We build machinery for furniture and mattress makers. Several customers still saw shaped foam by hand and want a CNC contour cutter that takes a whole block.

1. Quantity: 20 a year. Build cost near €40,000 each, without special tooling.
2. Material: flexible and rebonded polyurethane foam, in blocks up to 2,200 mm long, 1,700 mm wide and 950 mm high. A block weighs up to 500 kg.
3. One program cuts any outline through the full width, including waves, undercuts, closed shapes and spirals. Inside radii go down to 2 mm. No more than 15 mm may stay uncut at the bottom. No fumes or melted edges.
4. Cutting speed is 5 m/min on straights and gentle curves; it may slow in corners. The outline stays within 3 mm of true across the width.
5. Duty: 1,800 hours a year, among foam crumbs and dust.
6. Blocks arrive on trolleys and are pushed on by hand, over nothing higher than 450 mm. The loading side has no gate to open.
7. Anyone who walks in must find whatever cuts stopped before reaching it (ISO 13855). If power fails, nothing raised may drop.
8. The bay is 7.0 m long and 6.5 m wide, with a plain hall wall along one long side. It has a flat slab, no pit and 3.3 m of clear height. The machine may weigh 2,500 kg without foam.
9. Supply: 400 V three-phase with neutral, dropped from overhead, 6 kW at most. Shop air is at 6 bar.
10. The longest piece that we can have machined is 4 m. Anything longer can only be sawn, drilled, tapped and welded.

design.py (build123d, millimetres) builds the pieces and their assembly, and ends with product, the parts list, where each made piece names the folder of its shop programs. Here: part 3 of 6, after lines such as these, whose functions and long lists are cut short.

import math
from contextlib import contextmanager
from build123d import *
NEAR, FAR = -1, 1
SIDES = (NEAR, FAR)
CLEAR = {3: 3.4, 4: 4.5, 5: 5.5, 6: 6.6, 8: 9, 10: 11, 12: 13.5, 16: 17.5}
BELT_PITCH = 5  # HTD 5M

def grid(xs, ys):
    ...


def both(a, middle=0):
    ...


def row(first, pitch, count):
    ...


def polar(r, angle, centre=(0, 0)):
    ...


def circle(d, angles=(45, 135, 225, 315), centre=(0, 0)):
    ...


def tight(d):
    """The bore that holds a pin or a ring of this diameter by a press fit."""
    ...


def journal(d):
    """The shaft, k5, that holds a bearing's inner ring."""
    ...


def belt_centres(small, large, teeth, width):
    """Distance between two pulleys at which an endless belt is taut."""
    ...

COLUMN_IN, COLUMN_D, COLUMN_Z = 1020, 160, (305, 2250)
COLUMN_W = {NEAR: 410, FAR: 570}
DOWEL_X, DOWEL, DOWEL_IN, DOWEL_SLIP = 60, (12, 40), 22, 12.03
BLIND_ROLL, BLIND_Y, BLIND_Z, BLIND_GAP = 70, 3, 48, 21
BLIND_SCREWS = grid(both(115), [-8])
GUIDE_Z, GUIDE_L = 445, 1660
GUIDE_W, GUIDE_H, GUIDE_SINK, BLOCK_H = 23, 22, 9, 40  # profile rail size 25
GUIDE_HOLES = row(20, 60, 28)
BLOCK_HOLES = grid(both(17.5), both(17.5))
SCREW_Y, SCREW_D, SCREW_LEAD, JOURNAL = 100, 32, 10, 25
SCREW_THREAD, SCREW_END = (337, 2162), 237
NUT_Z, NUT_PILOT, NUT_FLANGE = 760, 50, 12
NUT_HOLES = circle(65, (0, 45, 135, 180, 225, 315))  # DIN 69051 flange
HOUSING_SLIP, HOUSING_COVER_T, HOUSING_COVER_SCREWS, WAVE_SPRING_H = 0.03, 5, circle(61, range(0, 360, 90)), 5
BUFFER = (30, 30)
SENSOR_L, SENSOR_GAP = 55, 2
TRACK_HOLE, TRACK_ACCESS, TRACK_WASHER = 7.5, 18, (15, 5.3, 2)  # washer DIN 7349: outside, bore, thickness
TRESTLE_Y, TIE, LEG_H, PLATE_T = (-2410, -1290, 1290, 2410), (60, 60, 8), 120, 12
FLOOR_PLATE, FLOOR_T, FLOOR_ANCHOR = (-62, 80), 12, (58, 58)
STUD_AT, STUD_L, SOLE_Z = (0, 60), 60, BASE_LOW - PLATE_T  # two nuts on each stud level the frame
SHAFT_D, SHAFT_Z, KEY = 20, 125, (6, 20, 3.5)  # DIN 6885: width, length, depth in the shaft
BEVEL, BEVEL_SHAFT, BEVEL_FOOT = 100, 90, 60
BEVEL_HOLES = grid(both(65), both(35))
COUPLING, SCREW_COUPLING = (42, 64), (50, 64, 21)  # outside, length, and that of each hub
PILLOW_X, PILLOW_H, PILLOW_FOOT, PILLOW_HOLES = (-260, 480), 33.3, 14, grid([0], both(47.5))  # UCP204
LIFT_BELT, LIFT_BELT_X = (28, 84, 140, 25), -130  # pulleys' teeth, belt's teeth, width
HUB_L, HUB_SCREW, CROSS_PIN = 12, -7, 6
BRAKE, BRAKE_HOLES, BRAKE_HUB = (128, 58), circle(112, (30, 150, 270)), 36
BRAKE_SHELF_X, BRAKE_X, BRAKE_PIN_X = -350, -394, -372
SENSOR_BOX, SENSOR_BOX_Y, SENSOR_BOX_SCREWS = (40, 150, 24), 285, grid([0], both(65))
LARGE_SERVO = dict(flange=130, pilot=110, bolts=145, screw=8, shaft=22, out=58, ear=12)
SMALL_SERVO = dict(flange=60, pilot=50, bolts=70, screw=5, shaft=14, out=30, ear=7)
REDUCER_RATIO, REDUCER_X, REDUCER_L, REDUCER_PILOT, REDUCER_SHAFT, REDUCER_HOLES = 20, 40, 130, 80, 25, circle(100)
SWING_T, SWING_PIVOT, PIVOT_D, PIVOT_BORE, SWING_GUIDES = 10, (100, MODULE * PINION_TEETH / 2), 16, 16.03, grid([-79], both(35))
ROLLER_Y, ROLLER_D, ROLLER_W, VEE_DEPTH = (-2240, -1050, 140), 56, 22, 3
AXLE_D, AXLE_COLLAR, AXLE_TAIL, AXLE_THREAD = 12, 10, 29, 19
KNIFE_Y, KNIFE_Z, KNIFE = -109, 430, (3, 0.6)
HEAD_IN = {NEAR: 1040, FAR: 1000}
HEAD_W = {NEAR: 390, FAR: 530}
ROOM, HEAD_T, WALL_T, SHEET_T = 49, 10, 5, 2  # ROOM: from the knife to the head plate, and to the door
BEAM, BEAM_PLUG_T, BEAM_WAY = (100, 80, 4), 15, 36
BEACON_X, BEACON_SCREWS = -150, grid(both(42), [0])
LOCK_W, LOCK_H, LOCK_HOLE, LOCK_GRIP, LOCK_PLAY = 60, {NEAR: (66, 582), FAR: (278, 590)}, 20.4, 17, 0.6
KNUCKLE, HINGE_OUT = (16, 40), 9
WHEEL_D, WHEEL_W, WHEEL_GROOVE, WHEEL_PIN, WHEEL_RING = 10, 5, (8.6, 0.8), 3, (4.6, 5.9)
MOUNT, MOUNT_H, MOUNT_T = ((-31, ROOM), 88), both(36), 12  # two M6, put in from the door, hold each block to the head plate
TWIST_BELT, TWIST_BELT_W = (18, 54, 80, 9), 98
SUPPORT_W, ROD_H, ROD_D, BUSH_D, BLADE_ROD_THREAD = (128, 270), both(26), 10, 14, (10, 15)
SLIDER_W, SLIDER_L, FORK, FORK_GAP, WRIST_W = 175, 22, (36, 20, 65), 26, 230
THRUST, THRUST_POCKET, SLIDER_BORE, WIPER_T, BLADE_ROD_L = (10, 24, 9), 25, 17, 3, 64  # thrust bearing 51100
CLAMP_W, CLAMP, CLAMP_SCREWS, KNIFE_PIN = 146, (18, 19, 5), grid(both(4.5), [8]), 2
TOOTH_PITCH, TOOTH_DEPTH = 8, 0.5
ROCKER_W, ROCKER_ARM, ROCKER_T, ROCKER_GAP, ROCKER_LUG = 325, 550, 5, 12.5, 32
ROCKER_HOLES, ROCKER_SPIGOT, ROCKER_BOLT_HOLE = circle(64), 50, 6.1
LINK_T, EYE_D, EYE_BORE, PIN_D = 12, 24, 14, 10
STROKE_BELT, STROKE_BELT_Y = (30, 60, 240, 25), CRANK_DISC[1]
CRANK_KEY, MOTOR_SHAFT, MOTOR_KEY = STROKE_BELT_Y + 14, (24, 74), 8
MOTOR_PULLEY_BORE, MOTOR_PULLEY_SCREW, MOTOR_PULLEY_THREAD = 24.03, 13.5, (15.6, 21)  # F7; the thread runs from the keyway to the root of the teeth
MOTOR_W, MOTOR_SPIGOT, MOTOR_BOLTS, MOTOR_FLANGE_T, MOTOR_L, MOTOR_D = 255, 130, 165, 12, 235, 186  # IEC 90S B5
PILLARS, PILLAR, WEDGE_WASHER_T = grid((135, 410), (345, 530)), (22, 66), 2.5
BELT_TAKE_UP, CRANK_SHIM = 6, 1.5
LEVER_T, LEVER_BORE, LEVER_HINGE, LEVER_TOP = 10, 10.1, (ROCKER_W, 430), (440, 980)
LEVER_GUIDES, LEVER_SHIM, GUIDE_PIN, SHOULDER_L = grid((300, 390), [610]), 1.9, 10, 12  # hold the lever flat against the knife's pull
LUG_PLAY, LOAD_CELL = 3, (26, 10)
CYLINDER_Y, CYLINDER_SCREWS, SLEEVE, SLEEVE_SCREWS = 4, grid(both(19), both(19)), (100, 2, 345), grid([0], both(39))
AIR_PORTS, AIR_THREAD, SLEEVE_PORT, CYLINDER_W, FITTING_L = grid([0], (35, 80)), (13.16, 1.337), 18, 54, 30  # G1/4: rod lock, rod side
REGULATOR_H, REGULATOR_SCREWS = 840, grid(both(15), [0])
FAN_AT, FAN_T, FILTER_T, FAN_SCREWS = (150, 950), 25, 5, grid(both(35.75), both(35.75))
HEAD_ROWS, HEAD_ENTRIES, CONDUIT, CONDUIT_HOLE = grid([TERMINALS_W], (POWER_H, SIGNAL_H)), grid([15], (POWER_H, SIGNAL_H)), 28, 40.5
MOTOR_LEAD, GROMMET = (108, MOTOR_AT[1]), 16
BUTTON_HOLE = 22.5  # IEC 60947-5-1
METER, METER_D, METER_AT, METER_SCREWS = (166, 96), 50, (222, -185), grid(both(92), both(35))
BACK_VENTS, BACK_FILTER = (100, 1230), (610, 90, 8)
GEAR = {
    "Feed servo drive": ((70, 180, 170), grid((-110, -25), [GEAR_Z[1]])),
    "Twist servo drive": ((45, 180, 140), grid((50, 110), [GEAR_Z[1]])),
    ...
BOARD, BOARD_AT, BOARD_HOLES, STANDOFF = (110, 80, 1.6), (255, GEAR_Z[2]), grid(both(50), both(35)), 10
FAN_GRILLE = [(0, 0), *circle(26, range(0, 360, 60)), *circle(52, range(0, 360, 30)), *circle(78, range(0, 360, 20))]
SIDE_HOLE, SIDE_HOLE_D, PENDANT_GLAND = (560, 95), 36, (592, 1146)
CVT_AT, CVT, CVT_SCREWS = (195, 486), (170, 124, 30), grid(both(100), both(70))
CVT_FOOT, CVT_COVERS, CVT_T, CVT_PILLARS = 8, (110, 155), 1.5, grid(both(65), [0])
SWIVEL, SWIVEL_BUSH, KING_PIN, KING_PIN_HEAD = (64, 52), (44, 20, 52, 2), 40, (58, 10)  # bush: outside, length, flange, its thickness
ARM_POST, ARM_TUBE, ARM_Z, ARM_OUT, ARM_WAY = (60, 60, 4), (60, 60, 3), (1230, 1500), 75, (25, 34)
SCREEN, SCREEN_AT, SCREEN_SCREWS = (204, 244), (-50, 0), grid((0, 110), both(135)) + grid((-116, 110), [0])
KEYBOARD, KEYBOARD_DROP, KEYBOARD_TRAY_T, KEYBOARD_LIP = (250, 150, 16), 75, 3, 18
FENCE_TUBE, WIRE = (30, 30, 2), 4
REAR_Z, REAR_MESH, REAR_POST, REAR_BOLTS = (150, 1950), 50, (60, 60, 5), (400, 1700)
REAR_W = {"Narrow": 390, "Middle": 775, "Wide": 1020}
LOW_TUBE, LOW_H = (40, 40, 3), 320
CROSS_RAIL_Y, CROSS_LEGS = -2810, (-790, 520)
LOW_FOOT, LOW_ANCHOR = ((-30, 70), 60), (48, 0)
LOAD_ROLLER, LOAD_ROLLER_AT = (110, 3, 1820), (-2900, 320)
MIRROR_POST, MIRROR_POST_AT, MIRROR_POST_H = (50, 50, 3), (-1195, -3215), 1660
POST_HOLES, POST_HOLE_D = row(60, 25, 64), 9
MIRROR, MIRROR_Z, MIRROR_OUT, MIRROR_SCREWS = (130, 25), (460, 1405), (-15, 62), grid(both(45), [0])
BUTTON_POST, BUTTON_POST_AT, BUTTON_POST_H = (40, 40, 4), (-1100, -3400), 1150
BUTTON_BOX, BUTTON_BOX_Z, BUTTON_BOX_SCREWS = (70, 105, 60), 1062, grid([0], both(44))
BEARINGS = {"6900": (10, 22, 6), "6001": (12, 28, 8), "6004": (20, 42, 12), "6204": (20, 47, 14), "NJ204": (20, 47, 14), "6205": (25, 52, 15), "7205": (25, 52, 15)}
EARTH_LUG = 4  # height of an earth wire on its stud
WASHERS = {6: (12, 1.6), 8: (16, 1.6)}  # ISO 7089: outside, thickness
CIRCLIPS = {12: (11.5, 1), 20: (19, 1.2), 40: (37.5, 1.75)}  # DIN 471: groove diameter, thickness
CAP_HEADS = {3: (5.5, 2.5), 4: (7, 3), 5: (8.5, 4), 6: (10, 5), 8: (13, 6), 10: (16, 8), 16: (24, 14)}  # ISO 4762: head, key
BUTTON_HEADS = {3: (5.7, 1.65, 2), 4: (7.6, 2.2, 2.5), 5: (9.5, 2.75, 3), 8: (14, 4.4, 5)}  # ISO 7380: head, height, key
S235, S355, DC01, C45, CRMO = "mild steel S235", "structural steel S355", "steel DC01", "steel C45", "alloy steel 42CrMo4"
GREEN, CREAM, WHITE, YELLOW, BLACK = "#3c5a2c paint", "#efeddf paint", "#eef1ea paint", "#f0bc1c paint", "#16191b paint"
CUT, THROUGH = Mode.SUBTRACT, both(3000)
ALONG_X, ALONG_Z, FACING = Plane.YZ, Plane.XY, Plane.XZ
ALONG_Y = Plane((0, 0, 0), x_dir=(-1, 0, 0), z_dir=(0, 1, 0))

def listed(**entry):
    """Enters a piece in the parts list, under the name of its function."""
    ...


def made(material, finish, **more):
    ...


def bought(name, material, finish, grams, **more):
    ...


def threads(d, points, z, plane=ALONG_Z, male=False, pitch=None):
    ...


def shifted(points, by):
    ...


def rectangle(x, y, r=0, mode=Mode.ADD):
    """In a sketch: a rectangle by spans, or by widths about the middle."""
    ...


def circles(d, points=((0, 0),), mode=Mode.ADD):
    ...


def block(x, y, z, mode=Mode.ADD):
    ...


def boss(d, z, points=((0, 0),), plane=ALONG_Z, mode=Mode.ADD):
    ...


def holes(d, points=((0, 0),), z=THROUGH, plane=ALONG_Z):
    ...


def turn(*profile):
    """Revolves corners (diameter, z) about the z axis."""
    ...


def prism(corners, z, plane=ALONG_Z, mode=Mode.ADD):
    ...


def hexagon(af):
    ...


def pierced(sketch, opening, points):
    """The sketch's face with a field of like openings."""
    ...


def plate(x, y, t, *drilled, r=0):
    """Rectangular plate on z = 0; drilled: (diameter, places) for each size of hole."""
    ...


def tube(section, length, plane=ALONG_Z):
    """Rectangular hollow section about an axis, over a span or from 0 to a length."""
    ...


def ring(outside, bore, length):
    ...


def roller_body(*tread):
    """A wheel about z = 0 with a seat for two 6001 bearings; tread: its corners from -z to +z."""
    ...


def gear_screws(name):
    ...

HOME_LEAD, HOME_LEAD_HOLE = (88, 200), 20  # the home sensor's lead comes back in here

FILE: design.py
@made(S235, YELLOW)
def make_low_rail_foot():
    return plate(*LOW_FOOT, FLOOR_T, (CLEAR[12], [LOW_ANCHOR]), r=3)


@made(S235, YELLOW)
def make_low_rail_cap():
    return plate(*LOW_TUBE[:2], 3, r=4.5)


@made(S235, YELLOW)
def make_loading_roller_bracket():
    root, rail = CROSS_RAIL_Y - LOW_TUBE[0] / 2 - LOAD_ROLLER_AT[0], LOW_H - LOAD_ROLLER_AT[1]
    with BuildPart() as part:
        with BuildSketch():
            Polygon((-24, -24), (root, rail - LOW_TUBE[1]), (root, rail), (24, 18), (-24, 18), align=None)
            circles(AXLE_D + 0.4, mode=CUT)
            rectangle(AXLE_D + 0.4, (0, 20), mode=CUT)
        extrude(amount=PLATE_T)
    return part.part


@made(S235, "#85878a paint")
def make_loading_roller():
    d, wall, length = LOAD_ROLLER
    return ring(d, d - 2 * wall, length)


@made(S235, "#85878a paint")
def make_loading_roller_end():
    d, half = LOAD_ROLLER[0] - 2 * LOAD_ROLLER[1] - 0.4, ROLLER_W / 2
    return roller_body((d - 2, -half), (d, 1 - half), (d, half - 1), (d - 2, half))


@made(S235, BLACK)
def make_mirror_post():
    with BuildPart() as part:
        add(tube(MIRROR_POST, (FLOOR_T, MIRROR_POST_H)))
        for plane in (ALONG_X, FACING):
            holes(POST_HOLE_D, grid([0], POST_HOLES), plane=plane)
    return part.part


@made(S235, BLACK)
def make_mirror_bracket():
    """Its notch sits on a corner of the post."""
    (x, y), corner = MIRROR_OUT, MIRROR_POST[0] / math.sqrt(2)
    with BuildPart() as part:
        with BuildSketch():
            rectangle(both(MIRROR[0] / 2 + 4, x), (14, y + 18), 4)
            Polygon((-corner, 0), (corner, 0), (0, corner), align=None, mode=CUT)
        extrude(amount=6)
        holes(CLEAR[6], shifted(MIRROR_SCREWS, MIRROR_OUT))
    return part.part


@made(S235, YELLOW)
def make_button_post():
    with BuildPart() as part:
        add(tube(BUTTON_POST, (FLOOR_T, BUTTON_POST_H)))
        holes(4, shifted(BUTTON_BOX_SCREWS, (0, BUTTON_BOX_Z)), (-BUTTON_POST[0], 0), ALONG_X)
    return part.part


@made(S235, YELLOW)
def make_button_post_cap():
    return plate(BUTTON_POST[0] + 10, BUTTON_POST[1] + 10, 8, r=3)


# ======== Bought parts, to their catalogue sizes


def make_cap_screw(d, length):
    head, key = CAP_HEADS[d]
    with BuildPart() as part:
        turn((0, -length), (0.8 * d, -length), (d, 0.1 * d - length), (d, 0), (head, 0), (head, d), (0, d))
        prism(hexagon(key), (0.45 * d, d), mode=CUT)
    return part.part


def make_button_screw(d, length):
    head, height, key = BUTTON_HEADS[d]
    with BuildPart() as part:
        turn((0, -length), (d, -length), (d, 0), (head, 0), (0.9 * head, 0.4 * height), (0.45 * head, height), (0, height))
        prism(hexagon(key), (0.3 * height, height), mode=CUT)
    return part.part


@listed(bought="ISO10642 M4x8")
def make_deck_screw():
    with BuildPart() as part:
        turn((0, -8), (4, -8), (4, -2.48), (8.96, 0), (0, 0))
        prism(hexagon(2.5), (-1.8, 0), mode=CUT)
    return part.part


def make_washer(d):
    return ring(WASHERS[d][0], d + 0.4, WASHERS[d][1])


@bought("heavy washer DIN 7349 M5, 15 x 2", "steel", "zinc steel", 2.4)
def make_track_washer():
    return ring(*TRACK_WASHER)


@bought("pair of wedge-locking washers M10", "hardened steel", "zinc steel", 2)
def make_wedge_washer():
    return ring(16.6, 10.7, WEDGE_WASHER_T)


def hex_bolt(d, length, af, head):
    with BuildPart() as part:
        prism(hexagon(af), (0, head))
        boss(d, (-length, 0))
    return part.part


@listed(bought="ISO4017 M10x25")
def make_motor_bolt():
    return hex_bolt(10, 25, 16, 6.4)


@listed(bought="ISO4017 M6x30")
def make_rocker_bolt():
    """Class 10.9: 14 kN clamp the sleeve between the rocker's plates."""
    return hex_bolt(6, 30, 10, 4)


def hex_nut(d, af, height, insert=0):
    with BuildPart() as part:
        prism(hexagon(af), (0, height))
        boss(0.85 * af, (0, height + insert))
        holes(d)
    return part.part


@listed(bought="ISO7040 M6")
def make_rocker_nut():
    return hex_nut(6, 10, 5.2, 1.8)


@listed(bought="ISO10511 M4")
def make_lock_nut():
    return hex_nut(4, 7, 5)


@listed(bought="ISO4035 M10")
def make_blade_rod_nut():
    return hex_nut(10, 16, 5)


@listed(bought="ISO7040 M12")
def make_axle_nut():
    return hex_nut(12, 18, 10.8, 3.6)


@listed(bought="ISO4035 M12x1.25")
def make_piston_rod_nut():
    return hex_nut(12, 18, 6)


@listed(bought="ISO4035 M12x1")
def make_sensor_nut():
    return hex_nut(12, 18, 6)


@listed(bought="ISO4032 M12")
def make_levelling_nut():
    return hex_nut(12, 18, 10.8)


@listed(bought=f"ROD M12x{STUD_L}")
def make_levelling_stud():
    with BuildPart() as part:
        boss(12, (-STUD_L, 0))
    return part.part


@bought("back nut M20 x 1.5", "brass", "nickel", 7, threads=threads(20, [(0, 0)], (0, 4), pitch=1.5))
def make_back_nut():
    return hex_nut(20, 24, 4)


@bought("fixing ring M22 x 1 of a panel device", "PA6", "black plastic", 2, threads=threads(22, [(0, 0)], (0, 6), pitch=1))
def make_button_ring():
    return ring(28, 22, 6)


@bought("wedge anchor M12 x 100 with nut and washer", "steel", "zinc steel", 45)
def make_floor_anchor():
    with BuildPart() as part:
        boss(12, (-FLOOR_T, 18))
        boss(24, (0, 2.5))
        prism(hexagon(18), (2.5, 13))
    return part.part


def shoulder_screw(d, length, thread, thread_l, head):
    with BuildPart() as part:
        turn((0, -thread_l), (thread, -thread_l), (thread, 0), (d, 0), (d, length), (head, length), (head, length + 0.7 * d), (0, length + 0.7 * d))
        prism(hexagon(d / 2), (length + 0.3 * d, length + d), mode=CUT)
    return part.part


@bought("shoulder screw ISO 7379 6 x 40, M5", "steel", "blackened steel", 12, threads=threads(5, [(0, 0)], (0, -9.5), male=True))
def make_hinge_pin():
    return shoulder_screw(6, KNUCKLE[1], 5, 9.5, 10)


@bought("shoulder screw ISO 7379 10 x 12, M8", "steel", "blackened steel", 21, threads=threads(8, [(0, 0)], (0, -13), male=True))
def make_lever_screw():
    return shoulder_screw(GUIDE_PIN, SHOULDER_L, 8, 13, 16)

@bought("laminated shim washer 10 x 22, peeled to leave 0.1 of play", "brass", "brass", 5)
def make_lever_shim():
    return ring(22, 10.2, LEVER_SHIM)


@bought("shoulder screw ISO 7379 16 x 12, M12", "steel", "blackened steel", 68, threads=threads(12, [(0, 0)], (0, -18), male=True))
def make_pivot_screw():
    return shoulder_screw(PIVOT_D - 0.03, SHOULDER_L, 12, 18, 24)  # f9


@bought("laminated shim washer 16 x 28, peeled to leave 0.1 of play", "brass", "brass", 6)
def make_pivot_shim():
    return ring(28, PIVOT_D + 0.2, LEVER_SHIM)


@bought("shoulder screw ISO 7379 6 x 10, M5", "steel", "blackened steel", 6, threads=threads(5, [(0, 0)], (0, -9.5), male=True))
def make_keeper_screw():
    return shoulder_screw(6, 10, 5, 9.5, 10)


@bought("laminated shim washer 20 x 28, peeled to leave 0.1 of play", "steel", "bright steel", 4)
def make_crank_shim():
    return ring(28, SHAFT_D + 0.1, CRANK_SHIM)


@bought("hardened and ground race sleeve 6 x 10 x 12.5", "bearing steel 100Cr6", "ground steel", 5)
def make_race_sleeve():
    return ring(PIN_D, ROCKER_BOLT_HOLE, ROCKER_GAP)


def make_pin(d, length):
    with BuildPart() as part:
        boss(d, (0, length))
        chamfer(part.edges().filter_by(GeomType.CIRCLE), 0.1 * d)
    return part.part


@bought("hardened diamond locating pin 12 m6 x 40", "bearing steel 100Cr6", "ground steel", 29)
def make_diamond_pin():
    """Relieved toward the round dowel, so that the pitch of the two may differ."""
    d, length = DOWEL
    with BuildPart() as part:
        add(make_pin(d, length))
        for s in SIDES:
            prism([(-d, 0), (-0.75 * d, 0), (0, s * d / 3), (0.75 * d, 0), (d, 0), (d, s * d), (-d, s * d)], (DOWEL_IN, length), mode=CUT)
    return part.part


@bought("parallel key DIN 6885 A 6 x 6 x 20", "steel C45", "bright steel", 5)
def make_key():
    with BuildPart() as part:
        with BuildSketch(ALONG_X.offset(SHAFT_D / 2 - KEY[2])):
            SlotOverall(KEY[1], KEY[0], rotation=90)
        extrude(amount=KEY[0])
    return part.part


def make_set_screw(d, length):
    with BuildPart() as part:
        turn((0, -length), (d - 1.2, -length), (d, 0.6 - length), (d, 0), (0, 0))
        prism(hexagon(d / 2), (-2, 0), mode=CUT)
    return part.part


def make_circlip(d):
    root, t = CIRCLIPS[d]
    with BuildPart() as part:
        with BuildSketch():
            circles(1.27 * d)
            circles(root, mode=CUT)
            rectangle((0, d), 2, mode=CUT)
        extrude(amount=t)
    return part.part


def raceway(size, play=0):
    """Corners of the face between a bearing's rings."""
    bore, outside, width = BEARINGS[size]
    land = bore + 0.32 * (outside - bore) + play
    balls = [] if size == "NJ204" else [(land, 0.3 * width), (land + 0.4 * width, 0.5 * width), (land, 0.7 * width)]
    return [(land, 0), *balls, (land, width)]


def make_inner_ring(size):
    bore, _, width = BEARINGS[size]
    with BuildPart() as part:
        turn((bore + 0.6, 0), *raceway(size), (bore + 0.6, width), (bore, width - 0.3), (bore, 0.3))
    return part.part


def make_outer_ring(size):
    _, outside, width = BEARINGS[size]
    with BuildPart() as part:
        turn((outside - 0.6, 0), (outside, 0.3), (outside, width - 0.3), (outside - 0.6, width), *reversed(raceway(size, 0.08)))
    return part.part


THRUST_BEARING = "greased thrust ball bearing 51100, 10 x 24 x 9, 15 kN static"


@bought(THRUST_BEARING, "bearing steel", "bright steel", 12)
def make_thrust_shaft_washer():
    bore, outside, height = THRUST
    with BuildPart() as part:
        turn((bore, height), (bore, height - 2.5), (13, height - 2.5), (16, 2.54), (18, 2.54), (21, height - 2.5), (outside, height - 2.5), (outside, height))
    return part.part


@bought(THRUST_BEARING, "bearing steel", "bright steel", 7)
def make_thrust_housing_washer():
    return ring(THRUST[1], THRUST[0] + 1, 2.5)


def guide_wheel(*groove):
    """A hardened tyre on a sealed ball bearing, whose wide inner ring keeps it off the slot's sides."""
    half, (ring_d, ring_w) = WHEEL_W / 2, WHEEL_RING
    flank = [(WHEEL_D, half), (7, half), (7, half - 0.3), (ring_d, half - 0.3), (ring_d, ring_w / 2), (WHEEL_PIN, ring_w / 2)]
    with BuildPart() as part:
        turn(*[(d, -z) for d, z in reversed(flank)], *groove, *flank)
    return part.part


@bought("sealed ball-bearing guide roller 3 x 10 x 5, greased for life, 40000 rpm", "bearing steel 100Cr6", "ground steel", 2.4)
def make_plain_wheel():
    return guide_wheel()


@bought("sealed ball-bearing guide roller 3 x 10 x 5 with a 0.8 groove, greased for life, 40000 rpm", "bearing steel 100Cr6", "ground steel", 2.3)
def make_grooved_wheel():
    root, half = WHEEL_GROOVE[0], WHEEL_GROOVE[1] / 2
    return guide_wheel((WHEEL_D, -half), (root, -half), (root, half), (WHEEL_D, half))


NEEDLE = "sealed needle roller bearing HK1012-2RS, 10 x 14 x 12, with grease for oscillating duty"


@bought(NEEDLE, "case-hardened sheet steel", "bright steel", 2.6)
def make_needle_cup():
    return ring(EYE_BORE + 0.02, 13, LINK_T)  # a drawn cup is oversize until it is pressed in


@bought(NEEDLE, "bearing steel 100Cr6", "bright steel", 2.2)
def make_needle_cage():
    return ring(12.96, PIN_D + 0.04, LINK_T)


@bought("oiled sintered bronze bush 10 x 14 x 16, pressed in on a 10.08 sizing pin", "sintered bronze", "bronze", 8)
def make_slider_bush():
    return ring(BUSH_D + 0.03, ROD_D + 0.08, SLIDER_L - 2 * WIPER_T)  # r6 in H7; the bore is that after pressing


@bought("steel-cased wiper ring 10 x 14 x 3", "rubber NBR", "black rubber", 0.6)
def make_rod_wiper():
    with BuildPart() as part:
        turn((ROD_D, 0), (BUSH_D + 0.05, 0), (BUSH_D + 0.05, WIPER_T), (ROD_D + 2, WIPER_T), (ROD_D, 0.5))
    return part.part


@bought("oiled bronze collar bearing 40 x 44 x 20, collar 52 x 2", "sintered bronze", "bronze", 42)
def make_swivel_bush():
    d, length, flange, t = SWIVEL_BUSH
    with BuildPart() as part:
        turn((KING_PIN, t - length), (d - 1, t - length), (d + 0.04, t + 0.5 - length), (d + 0.04, 0), (flange, 0), (flange, t), (KING_PIN, t))  # r6
    return part.part


@bought("hardened and ground shaft 10 h6 x 154", "hardened shaft steel", "ground steel", 95)
def make_guide_rod():
    return make_pin(ROD_D, SUPPORT_W[1] + MOUNT_T - SUPPORT_W[0])


@bought("scalloped knife for foam, 3 x 0.6 x 2370, hardened, with round ground gullets", "spring steel", "bright steel", 30, flexible=True)
def make_knife():
    (width, t), ends, toothed = KNIFE, [s * (HEAD_IN[s] + CLAMP_W + CLAMP[1]) for s in SIDES], 984
    edge = -width / 2
    with BuildPart() as part:
        with BuildSketch(FACING):
            with BuildLine():
                for x in range(-toothed, toothed, TOOTH_PITCH):
                    ThreePointArc((x, edge), (x + TOOTH_PITCH / 2, edge + TOOTH_DEPTH), (x + TOOTH_PITCH, edge))
                Polyline((toothed, edge), (ends[1], edge), (ends[1], -edge), (ends[0], -edge), (ends[0], edge), (-toothed, edge))
            make_face()
        extrude(amount=t / 2, both=True)
        prism([(-t / 2, edge), (t / 2 - 0.1, edge), (-t / 2, 0)], 2 * toothed + 4, ALONG_X, CUT)  # the bevel
    return part.part


GUIDE = "profile rail size 25, 1660 long, with two sealed carriages, 26.5 kN"


def guide_section(play):
    w, waist, h = GUIDE_W / 2 + play, 8.3 + play, GUIDE_H
    half = [(w, -play), (w, 10), (waist, 12.8), (waist, 15), (w, 17.6), (w, h + play)]
    return half + [(-x, y) for x, y in reversed(half)]


@bought(GUIDE, "bearing steel", "ground steel", 5330)
def make_guide_rail():
    with BuildPart() as part:
        prism(guide_section(0), (0, GUIDE_L), ALONG_Y)
        holes(7, grid([0], GUIDE_HOLES))
        holes(11, grid([0], GUIDE_HOLES), (GUIDE_H - GUIDE_SINK, GUIDE_H))
    return part.part


@bought(GUIDE, "bearing steel", "ground steel", 510, threads=threads(6, BLOCK_HOLES, (BLOCK_H, BLOCK_H - 8)))
def make_guide_block():
    with BuildPart() as part:
        block(48, 58, (5.5, BLOCK_H))
        block(46, 84, (5.5, BLOCK_H - 2))  # end caps with wipers
        prism(guide_section(0.1), 84, ALONG_Y, CUT)
        holes(6, BLOCK_HOLES, (BLOCK_H - 8, BLOCK_H))
    return part.part


BALL_SCREW = "ball screw and nut 32 x 10, thread 1830 long, 47.1 kN"
SCREW_L = SCREW_THREAD[1] - SCREW_THREAD[0]


@bought(BALL_SCREW, "bearing steel", "bright steel", 11200, threads=threads(JOURNAL, [(0, 0)], (SCREW_L + 28, SCREW_L + 46), male=True, pitch=1.5))
def make_ball_screw():
    end, top = SCREW_END - SCREW_THREAD[0], SCREW_L + 46
    with BuildPart() as part:
        turn((0, end), (SHAFT_D - 1, end), (SHAFT_D, end + 0.5), (SHAFT_D, -20), (JOURNAL - 1, -20), (journal(JOURNAL), -19.5), (journal(JOURNAL), 0), (SCREW_D, 0),
             (SCREW_D, SCREW_L), (JOURNAL, SCREW_L), (JOURNAL, top - 1), (JOURNAL - 2, top), (0, top))
    return part.part


@bought(BALL_SCREW, "bearing steel", "grey steel", 935)
def make_ball_nut():
    with BuildPart() as part:
        boss(80, (-NUT_FLANGE, 0))
        block(80, 62, (-NUT_FLANGE, 0), Mode.INTERSECT)
        boss(NUT_PILOT, (0, 78))
        holes(CLEAR[8], NUT_HOLES)
        holes(SCREW_D + 0.4)
    return part.part


@bought("multi-turn wave washer 51 x 45, 7 high free, 150 N at 5", "spring steel", "blackened steel", 6)
def make_wave_washer():
    return ring(51.5, 45, WAVE_SPRING_H)


@bought("self-locking precision bearing nut M25 x 1.5", "steel", "blackened steel", 70, threads=threads(JOURNAL, [(0, 0)], (0, 12), pitch=1.5))
def make_screw_lock_nut():
    with BuildPart() as part:
        turn((JOURNAL, 0), (33, 0), (33, 1), (42, 1), (42, 12), (JOURNAL, 12))
        with PolarLocations(21, 4):
            block(5, 5, (0, 12), CUT)
    return part.part


# Both input wheels lie on the near side of their screws, so both screws turn the same way.
BEVEL_BOX = "bevel gearbox 1:1, size 100, 45 N m, input wheel before the output shaft"
REVERSED_BOX = "bevel gearbox 1:1, size 100, 45 N m, reversed: input wheel behind the output shaft"


def bevel_case():
    with BuildPart() as part:
        block(BEVEL, BEVEL, BEVEL)
        chamfer(part.edges().filter_by(Axis.Z), 4)
        block(156, BEVEL, (-BEVEL_FOOT, -BEVEL / 2))
        holes(CLEAR[10], BEVEL_HOLES)
        for plane in (ALONG_X, ALONG_Z):
            holes(SHAFT_D + 0.1, z=(0, BEVEL), plane=plane)
        block(64, 64, 64, CUT)
    return part.part


def bevel_gear(behind=False):
    """A wheel on a shaft that leaves the box along +z."""
    way = -1 if behind else 1
    with BuildPart() as part:
        turn(*[(d, way * z) for d, z in ((0, 20), (39, 20), (59, 30), (59, 31.9), (0, 31.9))])
        turn((0, way * 20), (SHAFT_D, way * 20), (SHAFT_D, BEVEL_SHAFT - 0.5), (SHAFT_D - 1, BEVEL_SHAFT), (0, BEVEL_SHAFT))
    return part.part


@bought(BEVEL_BOX, "cast iron", "#4a5a6a paint", 5200)
def make_bevel_gearbox():
    return bevel_case()


@bought(BEVEL_BOX, "case-hardening steel 16MnCr5", "bright steel", 400)
def make_bevel_gear():
    return bevel_gear()


@bought(REVERSED_BOX, "cast iron", "#4a5a6a paint", 5200)
def make_reversed_gearbox():
    return bevel_case()


@bought(REVERSED_BOX, "case-hardening steel 16MnCr5", "bright steel", 520)
def make_reversed_input_gear():
    return bevel_gear(behind=True)


@bought(REVERSED_BOX, "case-hardening steel 16MnCr5", "bright steel", 400)
def make_reversed_output_gear():
    return bevel_gear()


@bought("clamp coupling 20 / 20, 42 x 64, 120 N m, with its screws", "steel", "blackened steel", 520)
def make_clamp_coupling():
    d, length = COUPLING
    with BuildPart() as part:
        boss(d, length)
        holes(SHAFT_D)
        block(1.5, (0, d), length, CUT)
        boss(6, 20, grid([15], row(-24, 16, 4)), ALONG_X)  # screws across the slit
        holes(10.5, grid([15.5], row(-24, 16, 4)), (8, d), ALONG_X)
    return part.part


@bought("Oldham coupling 20 / 20 with clamp hubs, 50 x 64, 30 N m, for 2 mm of offset and 1 degree, with its screws", "aluminium", "aluminium", 260)
def make_screw_coupling():
    d, length, hub = SCREW_COUPLING
    with BuildPart() as part:
        boss(d - 2, length)
        for s in SIDES:
            z = (s * length / 2, s * (length / 2 - hub))
            boss(d, z)
            block(1.5, (0, d), z, CUT)
            boss(6, 20, [(17, sum(z) / 2)], ALONG_X)  # screw across the slit
            holes(10.5, [(17, sum(z) / 2)], (8, d), ALONG_X)
        holes(SHAFT_D)
    return part.part


SHAFT_BRAKE = "spring-applied disc brake, 16 N m, 24 V 30 W, long hub bored 20 with pin hole"


@bought(SHAFT_BRAKE, "steel", "black paint", 3200)
def make_shaft_brake():
    with BuildPart() as part:
        boss(BRAKE[0], (0, BRAKE[1]))
        holes(BRAKE_HUB + 1)
        holes(97, z=(5.9, 16.1))
        holes(CLEAR[6], BRAKE_HOLES)
    return part.part


@bought(SHAFT_BRAKE, "steel", "grey steel", 450)
def make_shaft_brake_rotor():
    pin_z = BRAKE_X - BRAKE_PIN_X
    with BuildPart() as part:
        boss(BRAKE_HUB, (pin_z - 8, 24))
        boss(95, (6, 16))
        holes(SHAFT_D)
        holes(tight(CROSS_PIN), [(0, pin_z)], plane=ALONG_X)
    return part.part


PILLOW = "cast plummer bearing for a 20 shaft, with set screw"


@bought(PILLOW, "cast iron", "green paint", 590)
def make_pillow_block():
    with BuildPart() as part:
        block(38, 127, (-PILLOW_H, PILLOW_FOOT - PILLOW_H))
        boss(63.4, 20, plane=ALONG_X)
        holes(28.3, plane=ALONG_X)
        holes(13, PILLOW_HOLES)
    return part.part


@bought(PILLOW, "bearing steel 100Cr6", "bright steel", 72, threads=threads(5, [(0, 14)], (SHAFT_D / 2, 14.1), ALONG_X))
def make_pillow_ring():
    with BuildPart() as part:
        boss(28.2, (-12.7, 18.3))
        holes(SHAFT_D)
        holes(5, [(0, 14)], (0, 20), ALONG_X)
    return part.part


def pulley(teeth, width, bore, key, hub=None):
    """Teeth from z = 0 up; one flange and the hub below. The two pulleys of a belt face each other, so each guides one edge."""
    tip = teeth * BELT_PITCH / math.pi - 1.14
    with BuildPart() as part:
        with BuildSketch():
            circles(tip)
            with PolarLocations(tip / 2, teeth):
                Polygon((0.3, -2), (0.3, 2), (-2.16, 1), (-2.16, -1), align=None, mode=CUT)
        extrude(amount=width + 2)
        boss(tip + 5, (-1.5, 0))
        if hub:
            boss(hub, (-HUB_L, 0))
        holes(bore)
        holes(bore + 1, z=(width + 1.5, width + 2))
        if key:
            block((0, bore / 2 + 0.4 * key + 0.4), key, THROUGH, CUT)
        else:
            holes(tight(CROSS_PIN), [(0, HUB_SCREW)], plane=ALONG_X)
        if key and hub:
            holes(5, [(0, HUB_SCREW)], (0, hub), ALONG_X)
    return part.part


def bought_pulley(teeth, width, bore, hub, grams):
    name = f"toothed pulley HTD 5M, {teeth} teeth, for {width} mm, one flange, bored {bore} with keyway"
    return bought(name, "aluminium", "aluminium", grams, threads=threads(5, [(0, HUB_SCREW)], (bore / 2, hub / 2), ALONG_X))


@bought_pulley(28, 25, 22, 40, 105)
def make_lift_motor_pulley():
    return pulley(LIFT_BELT[0], LIFT_BELT[3], LARGE_SERVO["shaft"], 6, 40)


@bought("toothed pulley HTD 5M, 84 teeth, for 25 mm, one flange, bored 20 with pin hole", "aluminium", "aluminium", 1030)
def make_cross_shaft_pulley():
    return pulley(LIFT_BELT[1], LIFT_BELT[3], SHAFT_D, None, 36)


@bought_pulley(18, 9, 14, 28, 28)
def make_twist_motor_pulley():
    return pulley(TWIST_BELT[0], TWIST_BELT[3], SMALL_SERVO["shaft"], 5, 28)


@bought_pulley(54, 9, 20, 36, 195)
def make_spindle_pulley():
    return pulley(TWIST_BELT[1], TWIST_BELT[3], SHAFT_D, 6, 36)


@bought("steel toothed pulley HTD 5M, 30 teeth, for 25 mm, one flange, bored 24 F7 with keyway", "steel C45", "blackened steel", 250,
        threads=threads(4, [(0, MOTOR_PULLEY_SCREW)], MOTOR_PULLEY_THREAD, ALONG_X))
def make_stroke_motor_pulley():
    """Slides on by hand, which spares the motor's bearings. The rocker leaves no room for a hub, so the set screw is sunk below the teeth."""
    with BuildPart() as part:
        add(pulley(STROKE_BELT[0], STROKE_BELT[3], MOTOR_PULLEY_BORE, MOTOR_KEY))
        holes(4, [(0, MOTOR_PULLEY_SCREW)], (0, THROUGH[1]), ALONG_X)
    return part.part


@bought("solid steel toothed pulley HTD 5M, 60 teeth, for 25 mm, one flange, bored 20 N7 with keyway", "steel C45", "blackened steel", 1450)
def make_crank_pulley():
    """Also a flywheel: the belt's reversing pull is 290 N. It is pressed on, so that its key doesn't hammer."""
    return pulley(STROKE_BELT[1], STROKE_BELT[3], SHAFT_D - 0.01, 6)


def belt(small, large, teeth, width):
    """Round the large pulley at the origin and the small one on +x."""
    centres = belt_centres(small, large, teeth, width)
    r1, r2 = [n * BELT_PITCH / math.tau for n in (large, small)]
    lean = math.asin((r1 - r2) / centres)
    wrap, run = r1 * (math.pi / 2 + lean), centres * math.cos(lean)

    def point(s, out):
        """s along the upper half of the pitch line, and so far outside it."""
        if s <= wrap:
            return polar(r1 + out, 180 - math.degrees(s / r1))
        if s <= wrap + run:
            return polar(s - wrap, -math.degrees(lean), point(wrap, out))
        return polar(r2 + out, 90 - math.degrees(lean + (s - wrap - run) / r2), (centres, 0))

    tooth = ((-1.6, -0.55), (-0.7, -2.5), (0.7, -2.5), (1.6, -0.55))
    upper = [point(k * BELT_PITCH + s, out) for k in range(teeth // 2 + 1) for s, out in tooth][2:-2]
    a, b = point(wrap, 1.2), point(wrap + run, 1.2)
    with BuildPart() as part:
        with BuildSketch(mode=Mode.PRIVATE) as back:
            with BuildLine():
                Line(b, a)
                ThreePointArc(a, (-r1 - 1.2, 0), (a[0], -a[1]))
                Line((a[0], -a[1]), (b[0], -b[1]))
                ThreePointArc((b[0], -b[1]), (centres + r2 + 1.2, 0), b)
            make_face()
        inside = Wire.make_polygon(upper + [(x, -y) for x, y in reversed(upper)])
        extrude(pierced(back.sketch, inside, [(0, 0)]), width, dir=(0, 0, 1))
    return part.part


@bought("toothed belt HTD 700-5M-25", "rubber", "black rubber", 59, flexible=True)
def make_lift_belt():
    return belt(*LIFT_BELT)


@bought("toothed belt HTD 400-5M-9", "rubber", "black rubber", 12, flexible=True)
def make_twist_belt():
    return belt(*TWIST_BELT)


@bought("toothed belt HTD 1200-5M-25", "rubber", "black rubber", 102, flexible=True)
def make_stroke_belt():
    return belt(*STROKE_BELT)


def servo_case(length, flange, pilot, bolts, screw, shaft, out, ear):
    """Flange face on z = 0; the keyed sockets for power and encoder stand on +y."""
    with BuildPart() as part:
        block(flange, flange, (-length, -ear))
        chamfer(part.edges().filter_by(Axis.Z), 0.31 * flange)
        block(flange, flange, (-ear, 0))
        boss(pilot, (0, 3))
        boss(0.2 * flange, (0, flange / 2 + 15), grid([0], (20 - length, 60 - length)), ALONG_Y)
        holes(CLEAR[screw], circle(bolts), (-ear, 0))
        holes(shaft + 0.1, z=(20 - length, 3))
        holes(0.55 * flange + 1, z=(49.9 - length, -19.9))
    return part.part


def keyed_shaft(d, z, key, key_from=6):
    turn((0, z[0]), (d, z[0]), (d, z[1] - 0.5), (d - 1, z[1]), (0, z[1]))
    block((0, d / 2 + 0.4 * key + 0.1), key, (key_from, z[1] - 2))


def servo_rotor(length, flange, shaft, out, **case):
    with BuildPart() as part:
        keyed_shaft(shaft, (21 - length, out), 6 if shaft > 17 else 5)
        boss(0.55 * flange, (50 - length, -20))
    return part.part


LIFT_SERVO, LIFT_SERVO_L = "AC servo motor 130, 1.5 kW, 7.2 N m, 2000 rpm, 400 V, with encoder and 24 V spring brake 10 N m", 235
TABLE_SERVO, TABLE_SERVO_L = "AC servo motor 130, 1 kW, 4.8 N m, 2000 rpm, 400 V, with encoder", 165
TWIST_SERVO, TWIST_SERVO_L = "AC servo motor 60, 400 W, 1.27 N m, 3000 rpm, 230 V, with encoder", 120


@bought(LIFT_SERVO, "aluminium", "black paint", 7400)
def make_lift_servo():
    return servo_case(LIFT_SERVO_L, **LARGE_SERVO)


@bought(LIFT_SERVO, "steel", "bright steel", 2300)
def make_lift_servo_rotor():
    return servo_rotor(LIFT_SERVO_L, **LARGE_SERVO)


@bought(TABLE_SERVO, "aluminium", "black paint", 4900)
def make_table_servo():
    return servo_case(TABLE_SERVO_L, **LARGE_SERVO)


@bought(TABLE_SERVO, "steel", "bright steel", 1600)
def make_table_servo_rotor():
    return servo_rotor(TABLE_SERVO_L, **LARGE_SERVO)


@bought(TWIST_SERVO, "aluminium", "black paint", 1050)
def make_twist_servo():
    return servo_case(TWIST_SERVO_L, **SMALL_SERVO)


@bought(TWIST_SERVO, "steel", "bright steel", 350)
def make_twist_servo_rotor():
    return servo_rotor(TWIST_SERVO_L, **SMALL_SERVO)


REDUCER = "planetary reducer 20:1, size 120, 230 N m"


@bought(REDUCER, "steel", "#30343a paint", 5600,
        threads=threads(10, REDUCER_HOLES, (0, -18)) + threads(8, circle(LARGE_SERVO["bolts"]), (-REDUCER_L, 18 - REDUCER_L)))
def make_reducer():
    with BuildPart() as part:
        boss(115, (-REDUCER_L, 0))
        boss(REDUCER_PILOT, (0, 4))
        block(LARGE_SERVO["flange"], LARGE_SERVO["flange"], (-REDUCER_L, 25 - REDUCER_L))
        holes(LARGE_SERVO["pilot"] + 0.1, z=(-REDUCER_L, 4 - REDUCER_L))
        holes(30, z=(-REDUCER_L, -50))
        holes(40.1, z=(7.9 - REDUCER_L, -50))
        holes(80, z=(-50, -29.9))
        holes(REDUCER_SHAFT + 0.1)
        holes(10, REDUCER_HOLES, (-18, 0))
        holes(8, circle(LARGE_SERVO["bolts"]), (-REDUCER_L, 18 - REDUCER_L))
    return part.part


@bought(REDUCER, "steel", "bright steel", 1500)
def make_reducer_output():
    with BuildPart() as part:
        keyed_shaft(REDUCER_SHAFT, (-40, 55), 8)
        boss(78, (-49.9, -30))  # planet carrier
    return part.part


@bought(REDUCER, "steel", "bright steel", 500)
def make_reducer_input():
    bore, depth = LARGE_SERVO["shaft"], (-REDUCER_L, LARGE_SERVO["out"] + 2 - REDUCER_L)
    with BuildPart() as part:
        boss(40, (8 - REDUCER_L, -50.5))
        holes(bore, z=depth)
        block((0, bore / 2 + 2.8), 6, depth, CUT)
    return part.part


STROKE_MOTOR = "three-phase motor IEC 90S B5, 1.5 kW, 2850 rpm, 400 V, with long shaft 24 x 74 and a reinforced bearing for belts"


@bought(STROKE_MOTOR, "aluminium", "#2f3e3c paint", 9800)
def make_stroke_motor():
    cowl = 115 - MOTOR_L
    with BuildPart() as part:
        boss(MOTOR_D, (-MOTOR_L, cowl))
        fillet(part.edges().sort_by(Axis.Z)[0], 28)
        with BuildSketch(Plane.XY.offset(cowl)):
            circles(MOTOR_D - 22)
            with PolarLocations(MOTOR_D / 2 - 10, 30):
                Rectangle(16, 3)  # cooling fins
        extrude(amount=-50 - cowl)
        boss(132, (-50, 0))
        boss(200, (-MOTOR_FLANGE_T, 0))
        boss(MOTOR_SPIGOT, (0, 3.5))
        block((-150, -60), 104, (-148, -52))  # terminal box
        block((-156, -148), 110, (-151, -49))
        with BuildSketch(Plane.XY.offset(-MOTOR_L)):
            for d in row(110, -18, 4):
                circles(d)
                circles(d - 10, mode=CUT)
            with PolarLocations(0, 2, 45, 180):
                Rectangle(MOTOR_D, 6, mode=CUT)
        extrude(amount=5, mode=CUT)  # air grille
        holes(CLEAR[10], circle(MOTOR_BOLTS), (-MOTOR_FLANGE_T, 0))
        holes(24.1, z=(-200, 4))
        holes(71, z=(-150.1, -59.9))
    return part.part


@bought(STROKE_MOTOR, "steel C45", "bright steel", 3200)
def make_stroke_motor_rotor():
    with BuildPart() as part:
        keyed_shaft(MOTOR_SHAFT[0], (-199, MOTOR_SHAFT[1]), MOTOR_KEY, MOTOR_SHAFT[1] - 27)
        boss(70, (-150, -60))
    return part.part


CYLINDER_REACH, ROD_THREAD_L = HEAD_W[FAR] - LEVER_TOP[0] - LEVER_T / 2 - LUG_PLAY, 38  # the lug has room to tilt on the rod


@bought("air cylinder ISO 15552, 40 x 100, with a long rod thread, a spring-applied rod lock of 1200 N and a vented cap end", "aluminium", "aluminium", 2050,
        threads=threads(6, CYLINDER_SCREWS, (0, 16)) + threads(12, [(0, 0)], (-CYLINDER_REACH, -CYLINDER_REACH - ROD_THREAD_L), male=True, pitch=1.25)
        + threads(AIR_THREAD[0], AIR_PORTS, (CYLINDER_W / 2, CYLINDER_W / 2 - 10), FACING, pitch=AIR_THREAD[1]))
def make_tension_cylinder():
    with BuildPart() as part:
        with BuildSketch():
            rectangle(CYLINDER_W, CYLINDER_W, 6)
        extrude(amount=275)
        boss(35, (-20, 0))
        boss(16, (-CYLINDER_REACH, 0))
        boss(12, (-CYLINDER_REACH - ROD_THREAD_L, 0))
        holes(AIR_THREAD[0], AIR_PORTS, both(10, CYLINDER_W / 2), FACING)
        holes(6, CYLINDER_SCREWS, (0, 16))
    return part.part


@bought("ring load cell 1 kN, bore 12, with spherical seat and a switching output, 24 V, with plug", "stainless steel", "bright steel", 35)
def make_load_cell():
    """Opens under half of the set tension, even with the rod locked: the stroke stops, or won't start, with a broken or slack knife."""
    return ring(LOAD_CELL[0], 12.2, LOAD_CELL[1])


@bought("long straight hose connector, G1/4 to 8 mm, with seal and hexagon socket", "brass", "nickel", 28,
        threads=threads(AIR_THREAD[0], [(0, 0)], (0, -8), male=True, pitch=AIR_THREAD[1]))
def make_hose_connector():
    with BuildPart() as part:
        turn((6, -8), (AIR_THREAD[0], -8), (AIR_THREAD[0], 0), (16, 0), (16, FITTING_L - 3), (13, FITTING_L - 3), (13, FITTING_L), (6, FITTING_L))
    return part.part


# 4 bar pull the rod with 420 N, the lever makes 1940 N of it, and knife and tie share that: 970 N each, 730 MPa in the knife.
# At full speed the knife's pull swings from 760 to 1350 N and the tie's from 540 to 1200. One valve lets the rod lock go, the other tensions or vents.
@bought("air regulator G1/4, 0.5 to 4 bar, with gauge, two 3/2 hand valves and bracket", "zinc", "dark grey paint", 460, threads=threads(5, REGULATOR_SCREWS, (0, 10)))
def make_air_regulator():
    with BuildPart() as part:
        block(44, 40, (0, 50))
        block(40, 40, (50, 90))
        boss(6, (-34, 0), grid([0], (20, 38)), ALONG_X)  # valve levers
        boss(30, (20, 55), [(0, 70)], FACING)  # knob
        boss(40, (90, 112))  # gauge
        holes(5, REGULATOR_SCREWS, (0, 10))
    return part.part


@bought("cooling fan 80 x 25, 24 V 2 W", "PBT", "black plastic", 85)
def make_fan():
    with BuildPart() as part:
        with BuildSketch():
            rectangle(80, 80, 4)
            circles(76, mode=CUT)
            circles(32)
            with PolarLocations(26, 7):
                Rectangle(28, 2, rotation=20)
        extrude(amount=FAN_T)
        holes(CLEAR[4], FAN_SCREWS)
    return part.part


@bought("filter cassette 80 x 5 with a slide-in G3 mat", "ABS", "black plastic", 18)
def make_fan_filter():
    """On the intake: the fan keeps the housing under clean air, which leaves by its other openings."""
    with BuildPart() as part:
        add(plate(80, 80, FILTER_T, (CLEAR[4], FAN_SCREWS), r=4))
        holes(8, FAN_GRILLE)
    return part.part


SENSOR_THREAD = threads(12, [(0, 0)], (0, SENSOR_L), male=True, pitch=1)


@bought("inductive sensor M12 x 1, range 4 on all metals, PNP, 24 V, with plug", "brass", "nickel", 25, threads=SENSOR_THREAD)
def make_sensor():
    return ring(12, 0, SENSOR_L)


@bought("flush inductive sensor M12 x 1, range 2 on steel, PNP, 24 V, with plug", "brass", "nickel", 25, threads=SENSOR_THREAD)
def make_home_sensor():
    return ring(12, 0, SENSOR_L)


@bought("fail-safe inductive sensor M12 x 1, range 4, two safety outputs, 24 V, with plug", "brass", "nickel", 30, threads=SENSOR_THREAD)
def make_door_sensor():
    return ring(12, 0, SENSOR_L)


@bought("earth stud M6 x 16 for welding, with ring lug, toothed washer and nut", "mild steel S235", "zinc steel", 9)
def make_earth_stud():
    with BuildPart() as part:
        boss(6, (0, 16))
        boss(12, (0, 2 * EARTH_LUG))
        prism(hexagon(10), (2 * EARTH_LUG, 13))
    return part.part


@bought("junction box with eight keyed M12 sockets for sensors, 24 V", "PA6", "#e08a1e plastic", 180)
def make_sensor_box():
    with BuildPart() as part:
        add(plate(*SENSOR_BOX, (CLEAR[4], SENSOR_BOX_SCREWS), r=4))
        boss(14, SENSOR_BOX[0] + 24, grid(row(-36, 24, 4), [SENSOR_BOX[2] / 2]), ALONG_X)
    return part.part


@bought("rubber stop 30 x 30 with stud M8 x 10", "rubber NR", "black rubber", 35, threads=threads(8, [(0, 0)], (0, -10), male=True))
def make_buffer():
    with BuildPart() as part:
        boss(BUFFER[0], (0, BUFFER[1]))
        boss(8, (-10, 0))
    return part.part


BLIND_AXIS = [(BLIND_Y + BLIND_ROLL / 2, COLUMN_Z[1] - COLUMN_Z[0] + BLIND_Z)]


def blind(s):
    """The spring roller keeps the fabric taut; its lower bar is screwed to the column's foot, and the carriage reaches round its edges."""
    width = COLUMN_W[s]
    with BuildPart() as part:
        boss(BLIND_ROLL, width - 8, BLIND_AXIS, ALONG_X)
        boss(16, width, BLIND_AXIS, ALONG_X)
        block(width - 2 * BLIND_GAP, (BLIND_Y + 0.2, BLIND_Y + 1.4), (0, BLIND_AXIS[0][1]))
        block(width - 2 * BLIND_GAP, (0, 2 * BLIND_Y), (0, 20))
        with Locations(*BLIND_SCREWS):
            block(24, 18, (0, 3))
        holes(CLEAR[5], BLIND_SCREWS, (0, 3))
        for end in SIDES:
            holes(5, BLIND_AXIS, (end * width / 2, end * (width / 2 - 12)), ALONG_X)
    return part.part


def bought_blind(s, grams):
    ends = [t for end in SIDES for t in threads(5, BLIND_AXIS, (end * COLUMN_W[s] / 2, end * (COLUMN_W[s] / 2 - 12)), ALONG_X)]
    return bought(f"roller way cover, coated fabric on a spring roller, {COLUMN_W[s]} wide", "aluminium", "#131617 plastic", grams, threads=ends)


@bought_blind(NEAR, 2000)
def make_near_blind():
    return blind(NEAR)


@bought_blind(FAR, 2800)
def make_far_blind():
    return blind(FAR)


BEACON = "warning beacon, red, 24 V 3 W"


@bought(BEACON, "ABS", "white plastic", 180)
def make_beacon_base():
    with BuildPart() as part:
        with BuildSketch():
            rectangle(66, 66, 6)
        extrude(amount=82)
        block(100, 24, (0, 4))
        holes(CLEAR[4], BEACON_SCREWS)
    return part.part


@bought(BEACON, "PC", "#f0391e plastic", 160)
def make_beacon_dome():
    with BuildPart() as part:
        boss(66, (0, 145))
        fillet(part.edges().sort_by(Axis.Z)[-1], 30)
    return part.part


def gland(thread, bore):
    with BuildPart() as part:
        prism(hexagon(thread + 4), (0, 6))
        turn((0, -12), (thread, -12), (thread, 6), (thread + 3, 6), (thread + 3, 20), (thread - 2, 25), (0, 25))
        holes(bore)
    return part.part


@bought("gland M20 x 1.5 for cables to 14", "PA6", "grey plastic", 12, threads=threads(20, [(0, 0)], (0, -12), male=True, pitch=1.5))
def make_cable_gland():
    return gland(20, 14.4)


def grommet(hole, t, bore):
    lip = hole + 2
    with BuildPart() as part:
        turn((bore, -2), (lip, -2), (lip, 0), (hole, 0), (hole, t), (lip, t), (lip, t + 2), (bore, t + 2))
    return part.part


@bought("grommet for a 16 hole in 2 mm sheet", "rubber EPDM", "black rubber", 1)
def make_grommet():
    return grommet(GROMMET, SHEET_T, 11)


@bought("grommet for a 25 hole in a 3 mm wall", "rubber EPDM", "black rubber", 2)
def make_arm_grommet():
    return grommet(ARM_WAY[0], ARM_TUBE[2], 16)


@bought("long grommet for a 20 hole in 10 mm plate", "rubber EPDM", "black rubber", 3)
def make_plate_grommet():
    return grommet(HOME_LEAD_HOLE, HEAD_T, 15)


@bought("long grommet for a 36 hole in a 20 mm wall", "rubber EPDM", "black rubber", 9)
def make_beam_grommet():
    return grommet(BEAM_WAY, WALL_T + BEAM_PLUG_T, 30)


@bought("blind grommet for a 36 hole in 2 mm sheet", "rubber EPDM", "black rubber", 6)
def make_blind_grommet():
    return grommet(SIDE_HOLE_D, SHEET_T, 0)


@bought("ribbed end insert for square hollow section 60 x 3", "LDPE", "black plastic", 20)
def make_arm_cap():
    w, _, wall = ARM_TUBE
    with BuildPart() as part:
        add(plate(w, w, 3, r=1.5 * wall))
        block(w - 2 * wall - 2, w - 2 * wall - 2, (-14, 0))
        with BuildSketch(*[Plane.XY.offset(z) for z in row(-13, 4, 3)]):
            rectangle(w - 2 * wall + 0.08, w - 2 * wall + 0.08, wall)  # ribs, as fitted
        extrude(amount=1.5)
        block(w - 14, w - 14, (-14, 0), CUT)
    return part.part


@bought("conduit gland M40 x 1.5 that grips a conduit of 28, bore 23", "PA6", "grey plastic", 45, threads=threads(40, [(0, 0)], (0, -12), male=True, pitch=1.5))
def make_conduit_fitting():
    return gland(40, CONDUIT + 0.2)


@bought("back nut M40 x 1.5", "brass", "nickel", 24, threads=threads(40, [(0, 0)], (0, 5), pitch=1.5))
def make_conduit_nut():
    return hex_nut(40, 46, 5)


LOCK = "quarter-turn cabinet latch M20 with slotted insert and detents"


@bought(LOCK, "zinc", "chrome", 25, threads=threads(20, [(0, 0)], (0, -16), male=True, pitch=1.5))
def make_lock_housing():
    with BuildPart() as part:
        turn((12.1, -16.8), (20, -16.8), (20, 0), (28, 0), (25, 5), (16.4, 5), (16.4, 0), (12.1, 0))
    return part.part


@bought(LOCK, "zinc", "blackened steel", 15, threads=threads(5, [(0, 0)], (-LOCK_GRIP - 2.8, -10)))
def make_lock_insert():
    with BuildPart() as part:
        turn((0, -LOCK_GRIP), (12, -LOCK_GRIP), (12, 0), (16, 0), (16, 5), (0, 5))
        block(8, 7, (-LOCK_GRIP - 2.8, 0))
        block(2, 16, (2, 5), CUT)
        holes(5, z=(-LOCK_GRIP - 3, -10))
    return part.part


def panel_device(*head):
    """One-piece device for a 22.5 hole; head: its corners above the panel."""
    with BuildPart() as part:
        turn((0, -42), (20, -42), (20, -16), (22, -16), (22, 0), *head)
    return part.part


def bought_device(name, finish, grams=25):
    return bought(name, "PA6", finish, grams, threads=threads(22, [(0, 0)], (0, -16), male=True, pitch=1))


def push_button():
    return panel_device((29, 0), (28, 8), (23, 8), (22, 11), (0, 11))


@bought_device("lit push button 22 mm, white, 24 V", "#f2ecd0 plastic")
def make_white_button():
    return push_button()


@bought_device("push button 22 mm, red, 24 V", "#d8281e plastic")
def make_red_button():
    return push_button()


@bought_device("lit push button 22 mm, amber, 24 V", "#ff9a1e plastic")
def make_amber_button():
    return push_button()


@bought_device("push button 22 mm, green, 24 V", "#14703c plastic")
def make_green_button():
    return push_button()

@bought_device("mushroom stop button 22 mm, two opening contacts, 24 V", "#d8281e plastic", 50)
def make_stop_button():
    return panel_device((30, 0), (30, 12), (22, 12), (22, 18), (40, 18), (40, 26), (30, 32), (0, 33))


@bought("yellow backing disc 60 for a stop button", "PVC", "#f5d018 plastic", 3)
def make_stop_disc():
    return ring(60, BUTTON_HOLE, 1)


def rotary_device(d):
    with BuildPart() as part:
        add(panel_device((d, 0), (d - 1, 8), (0, 8)))
        block(7, d - 5, (8, 22))
    return part.part


@bought_device("selector switch 22 mm, 24 V", "#7c8488 plastic")
def make_selector_switch():
    return rotary_device(28)


@bought_device("main isolator, three poles and neutral, with earth terminal, 400 V 25 A, single-hole fixing", "#d8281e plastic", 140)
def make_main_switch():
    return rotary_device(64)


@bought("stroke frequency setter with display, 24 V", "ABS", "#d8dde0 plastic", 320, threads=threads(4, METER_SCREWS, (0, -10)))
def make_stroke_meter():
    w, h = METER
    with BuildPart() as part:
        block(w + 32, h, (-METER_D, 0))
        block(w, h, (0, 8))
        block((-72, 20), (12, 36), (6, 8), CUT)  # display
        boss(11, (8, 15), grid((-10, 15, 40), [-30]))
        holes(4, METER_SCREWS, (-10, 0))
    return part.part


def switchgear(name):
    """A unit on its mounting strap, with a terminal step along the top and the bottom."""
    w, h, depth = GEAR[name][0]
    with BuildPart() as part:
        block(w, h, (0, 0.7 * depth))
        block(w, 0.6 * h, (0, depth))
        block(min(w, 35), h + 32, (0, 3))
        with GridLocations(10, 0.8 * h, int(w / 10) - 1, 2):
            block(5, 5, (0.7 * depth - 4, depth), CUT)  # terminal screws
        holes(CLEAR[4], gear_screws(name))
    return part.part


@bought("servo drive 400 V, 1.5 kW, 15 A peak, with safe torque off", "PC-ABS V0", "dark grey plastic", 2100)
def make_feed_servo_drive():
    return switchgear("Feed servo drive")


@bought("servo drive 230 V single-phase, 400 W, 9 A peak, with safe torque off", "PC-ABS V0", "dark grey plastic", 1000)
def make_twist_servo_drive():
    return switchgear("Twist servo drive")


@bought("frequency inverter 400 V, 1.5 kW, 4.1 A, with brake chopper and safe torque off", "PC-ABS V0", "grey plastic", 1500)
def make_inverter():
    return switchgear("Inverter")


@bought("cased brake resistor 220 ohm, 100 W, with thermal switch", "aluminium", "aluminium", 450)
def make_brake_resistor():
    return switchgear("Brake resistor")


@bought("circuit breaker, three poles and neutral, 400 V C20", "PA6-GF30 V0", "light grey plastic", 460)
def make_circuit_breaker():
    return switchgear("Circuit breaker")


@bought("fuse block 400 V with neutral bar and gG fuses: 10 A for each feed drive and the inverter, 6 A for each twist drive, 2 A for the transformer", "PA6-GF30 V0", "light grey plastic", 750)
def make_fuse_row():
    return switchgear("Fuse row")


@bought("contactor, four poles, 400 V 25 A, with mirror contact, coil 24 V", "PA6-GF30 V0", "grey plastic", 520)
def make_contactor():
    return switchgear("Contactor")


@bought("two-channel safety relay 24 V with manual reset, three instant contacts and three delayed by 0.5 s", "PA6-GF30 V0", "yellow plastic", 450)
def make_safety_relay():
    return switchgear("Safety relay")


@bought("power supply 230 V to 24 V, 7.5 A, short-circuit proof", "aluminium", "aluminium", 620)
def make_power_supply():
    return switchgear("Power supply")


@bought("four-axis motion controller, 24 V", "PC-ABS V0", "blue plastic", 600)
def make_motion_controller():
    return switchgear("Motion controller")


@bought("plug-in terminal row, 40 poles in two tiers, with earth and screen clamps, 500 V 24 A", "PA6-GF30 V0", "light grey plastic", 330)
def make_terminal_row():
    return switchgear("Terminal row")


@bought("spacer bolt M3 x 10, male and female", "brass", "nickel", 2, threads=threads(3, [(0, 0)], (0, -5), male=True) + threads(3, [(0, 0)], (STANDOFF, 3)))
def make_board_standoff():
    with BuildPart() as part:
        prism(hexagon(5.5), (0, STANDOFF))
        boss(3, (-5, 0))
        holes(3, z=(3, STANDOFF))
    return part.part


CVT_BACK = CVT[1] / 2 + CVT_FOOT
CVT_ENDS = (CVT[2] / 2 + CVT_COVERS[0] - CVT_T, CVT_T - CVT[2] / 2 - CVT_COVERS[1])


@bought("constant-voltage transformer 230 V, 250 VA", "steel", "black paint", 9500,
        threads=threads(8, CVT_SCREWS, (CVT_BACK, CVT[1] / 2), ALONG_Y) + [t for z in CVT_ENDS for t in threads(5, CVT_PILLARS, (z, z - math.copysign(12, z)))])
def make_transformer():
    with BuildPart() as part:
        with BuildSketch(Plane.XY.offset(-110)):
            rectangle(100, 90, 25)
        extrude(amount=190)  # coils
        block(*CVT)  # core
        block(225, (CVT[1] / 2, CVT_BACK), 165)
        boss(12, CVT_ENDS, CVT_PILLARS)
        for z in CVT_ENDS:
            holes(5, CVT_PILLARS, both(12, z))
        holes(8, CVT_SCREWS, plane=ALONG_Y)
    return part.part


@bought("industrial panel computer with 12 inch screen, 24 V 40 W", "steel", "#8fb0a8 plastic", 3800, threads=threads(5, SCREEN_SCREWS, (0, -10)))
def make_panel_computer():
    with BuildPart() as part:
        block(SCREEN[0] + 2, SCREEN[1] + 44, (-70, 0))
        block(SCREEN[0] - 3, SCREEN[1] - 3, (0, 2))
        for x, y in SCREEN_SCREWS:
            block((0, x + math.copysign(5.5, x)), both(8, y), (-12, 0))  # ears
        holes(5, SCREEN_SCREWS, (-10, 0))
    return part.part


@bought("stub antenna 2.4 GHz with a stud M20 x 1.5", "ASA", "white plastic", 45, threads=threads(20, [(0, 0)], (0, -12), male=True, pitch=1.5))
def make_antenna():
    with BuildPart() as part:
        turn((0, -12), (20, -12), (20, 0), (38, 0), (34, 14), (20, 20), (16, 56), (0, 56))
        fillet(part.edges().sort_by(Axis.Z)[-1], 7)
    return part.part


@bought("filter mat G3 in a self-adhesive frame, 610 x 90 x 8", "felt", "light grey plastic", 40)
def make_back_filter():
    return plate(*BACK_FILTER)


@bought("compact keyboard, USB", "ABS", "#272b33 plastic", 380)
def make_keyboard():
    w, d, h = KEYBOARD
    with BuildPart() as part:
        block(w, d, (0, h))
        with GridLocations(18, 22, 13, 6):
            block(14, 17, (h, h + 5))
    return part.part


@bought("cordless mouse", "ABS", "#3a4050 plastic", 70)
def make_mouse():
    with BuildPart() as part:
        with BuildSketch():
            SlotOverall(74, 48)
        extrude(amount=32)
        fillet(part.edges().group_by(Axis.Z)[-1], 18)
    return part.part


def mesh(width, height, pitch):
    nx, ny = round(width / pitch), round(height / pitch)
    px, py = (width - WIRE) / nx, (height - WIRE) / ny
    with BuildPart() as part:
        with BuildSketch(mode=Mode.PRIVATE) as sheet:
            rectangle(width, height)
        cells = grid(row(-px * (nx - 1) / 2, px, nx), row(-py * (ny - 1) / 2, py, ny))
        extrude(pierced(sheet.sketch, Wire.make_rect(px - WIRE, py - WIRE), cells), WIRE)
    return part.part


def rear_mesh(kind):
    return mesh(REAR_W[kind] - 40, REAR_Z[1] - REAR_Z[0] - 40, REAR_MESH)
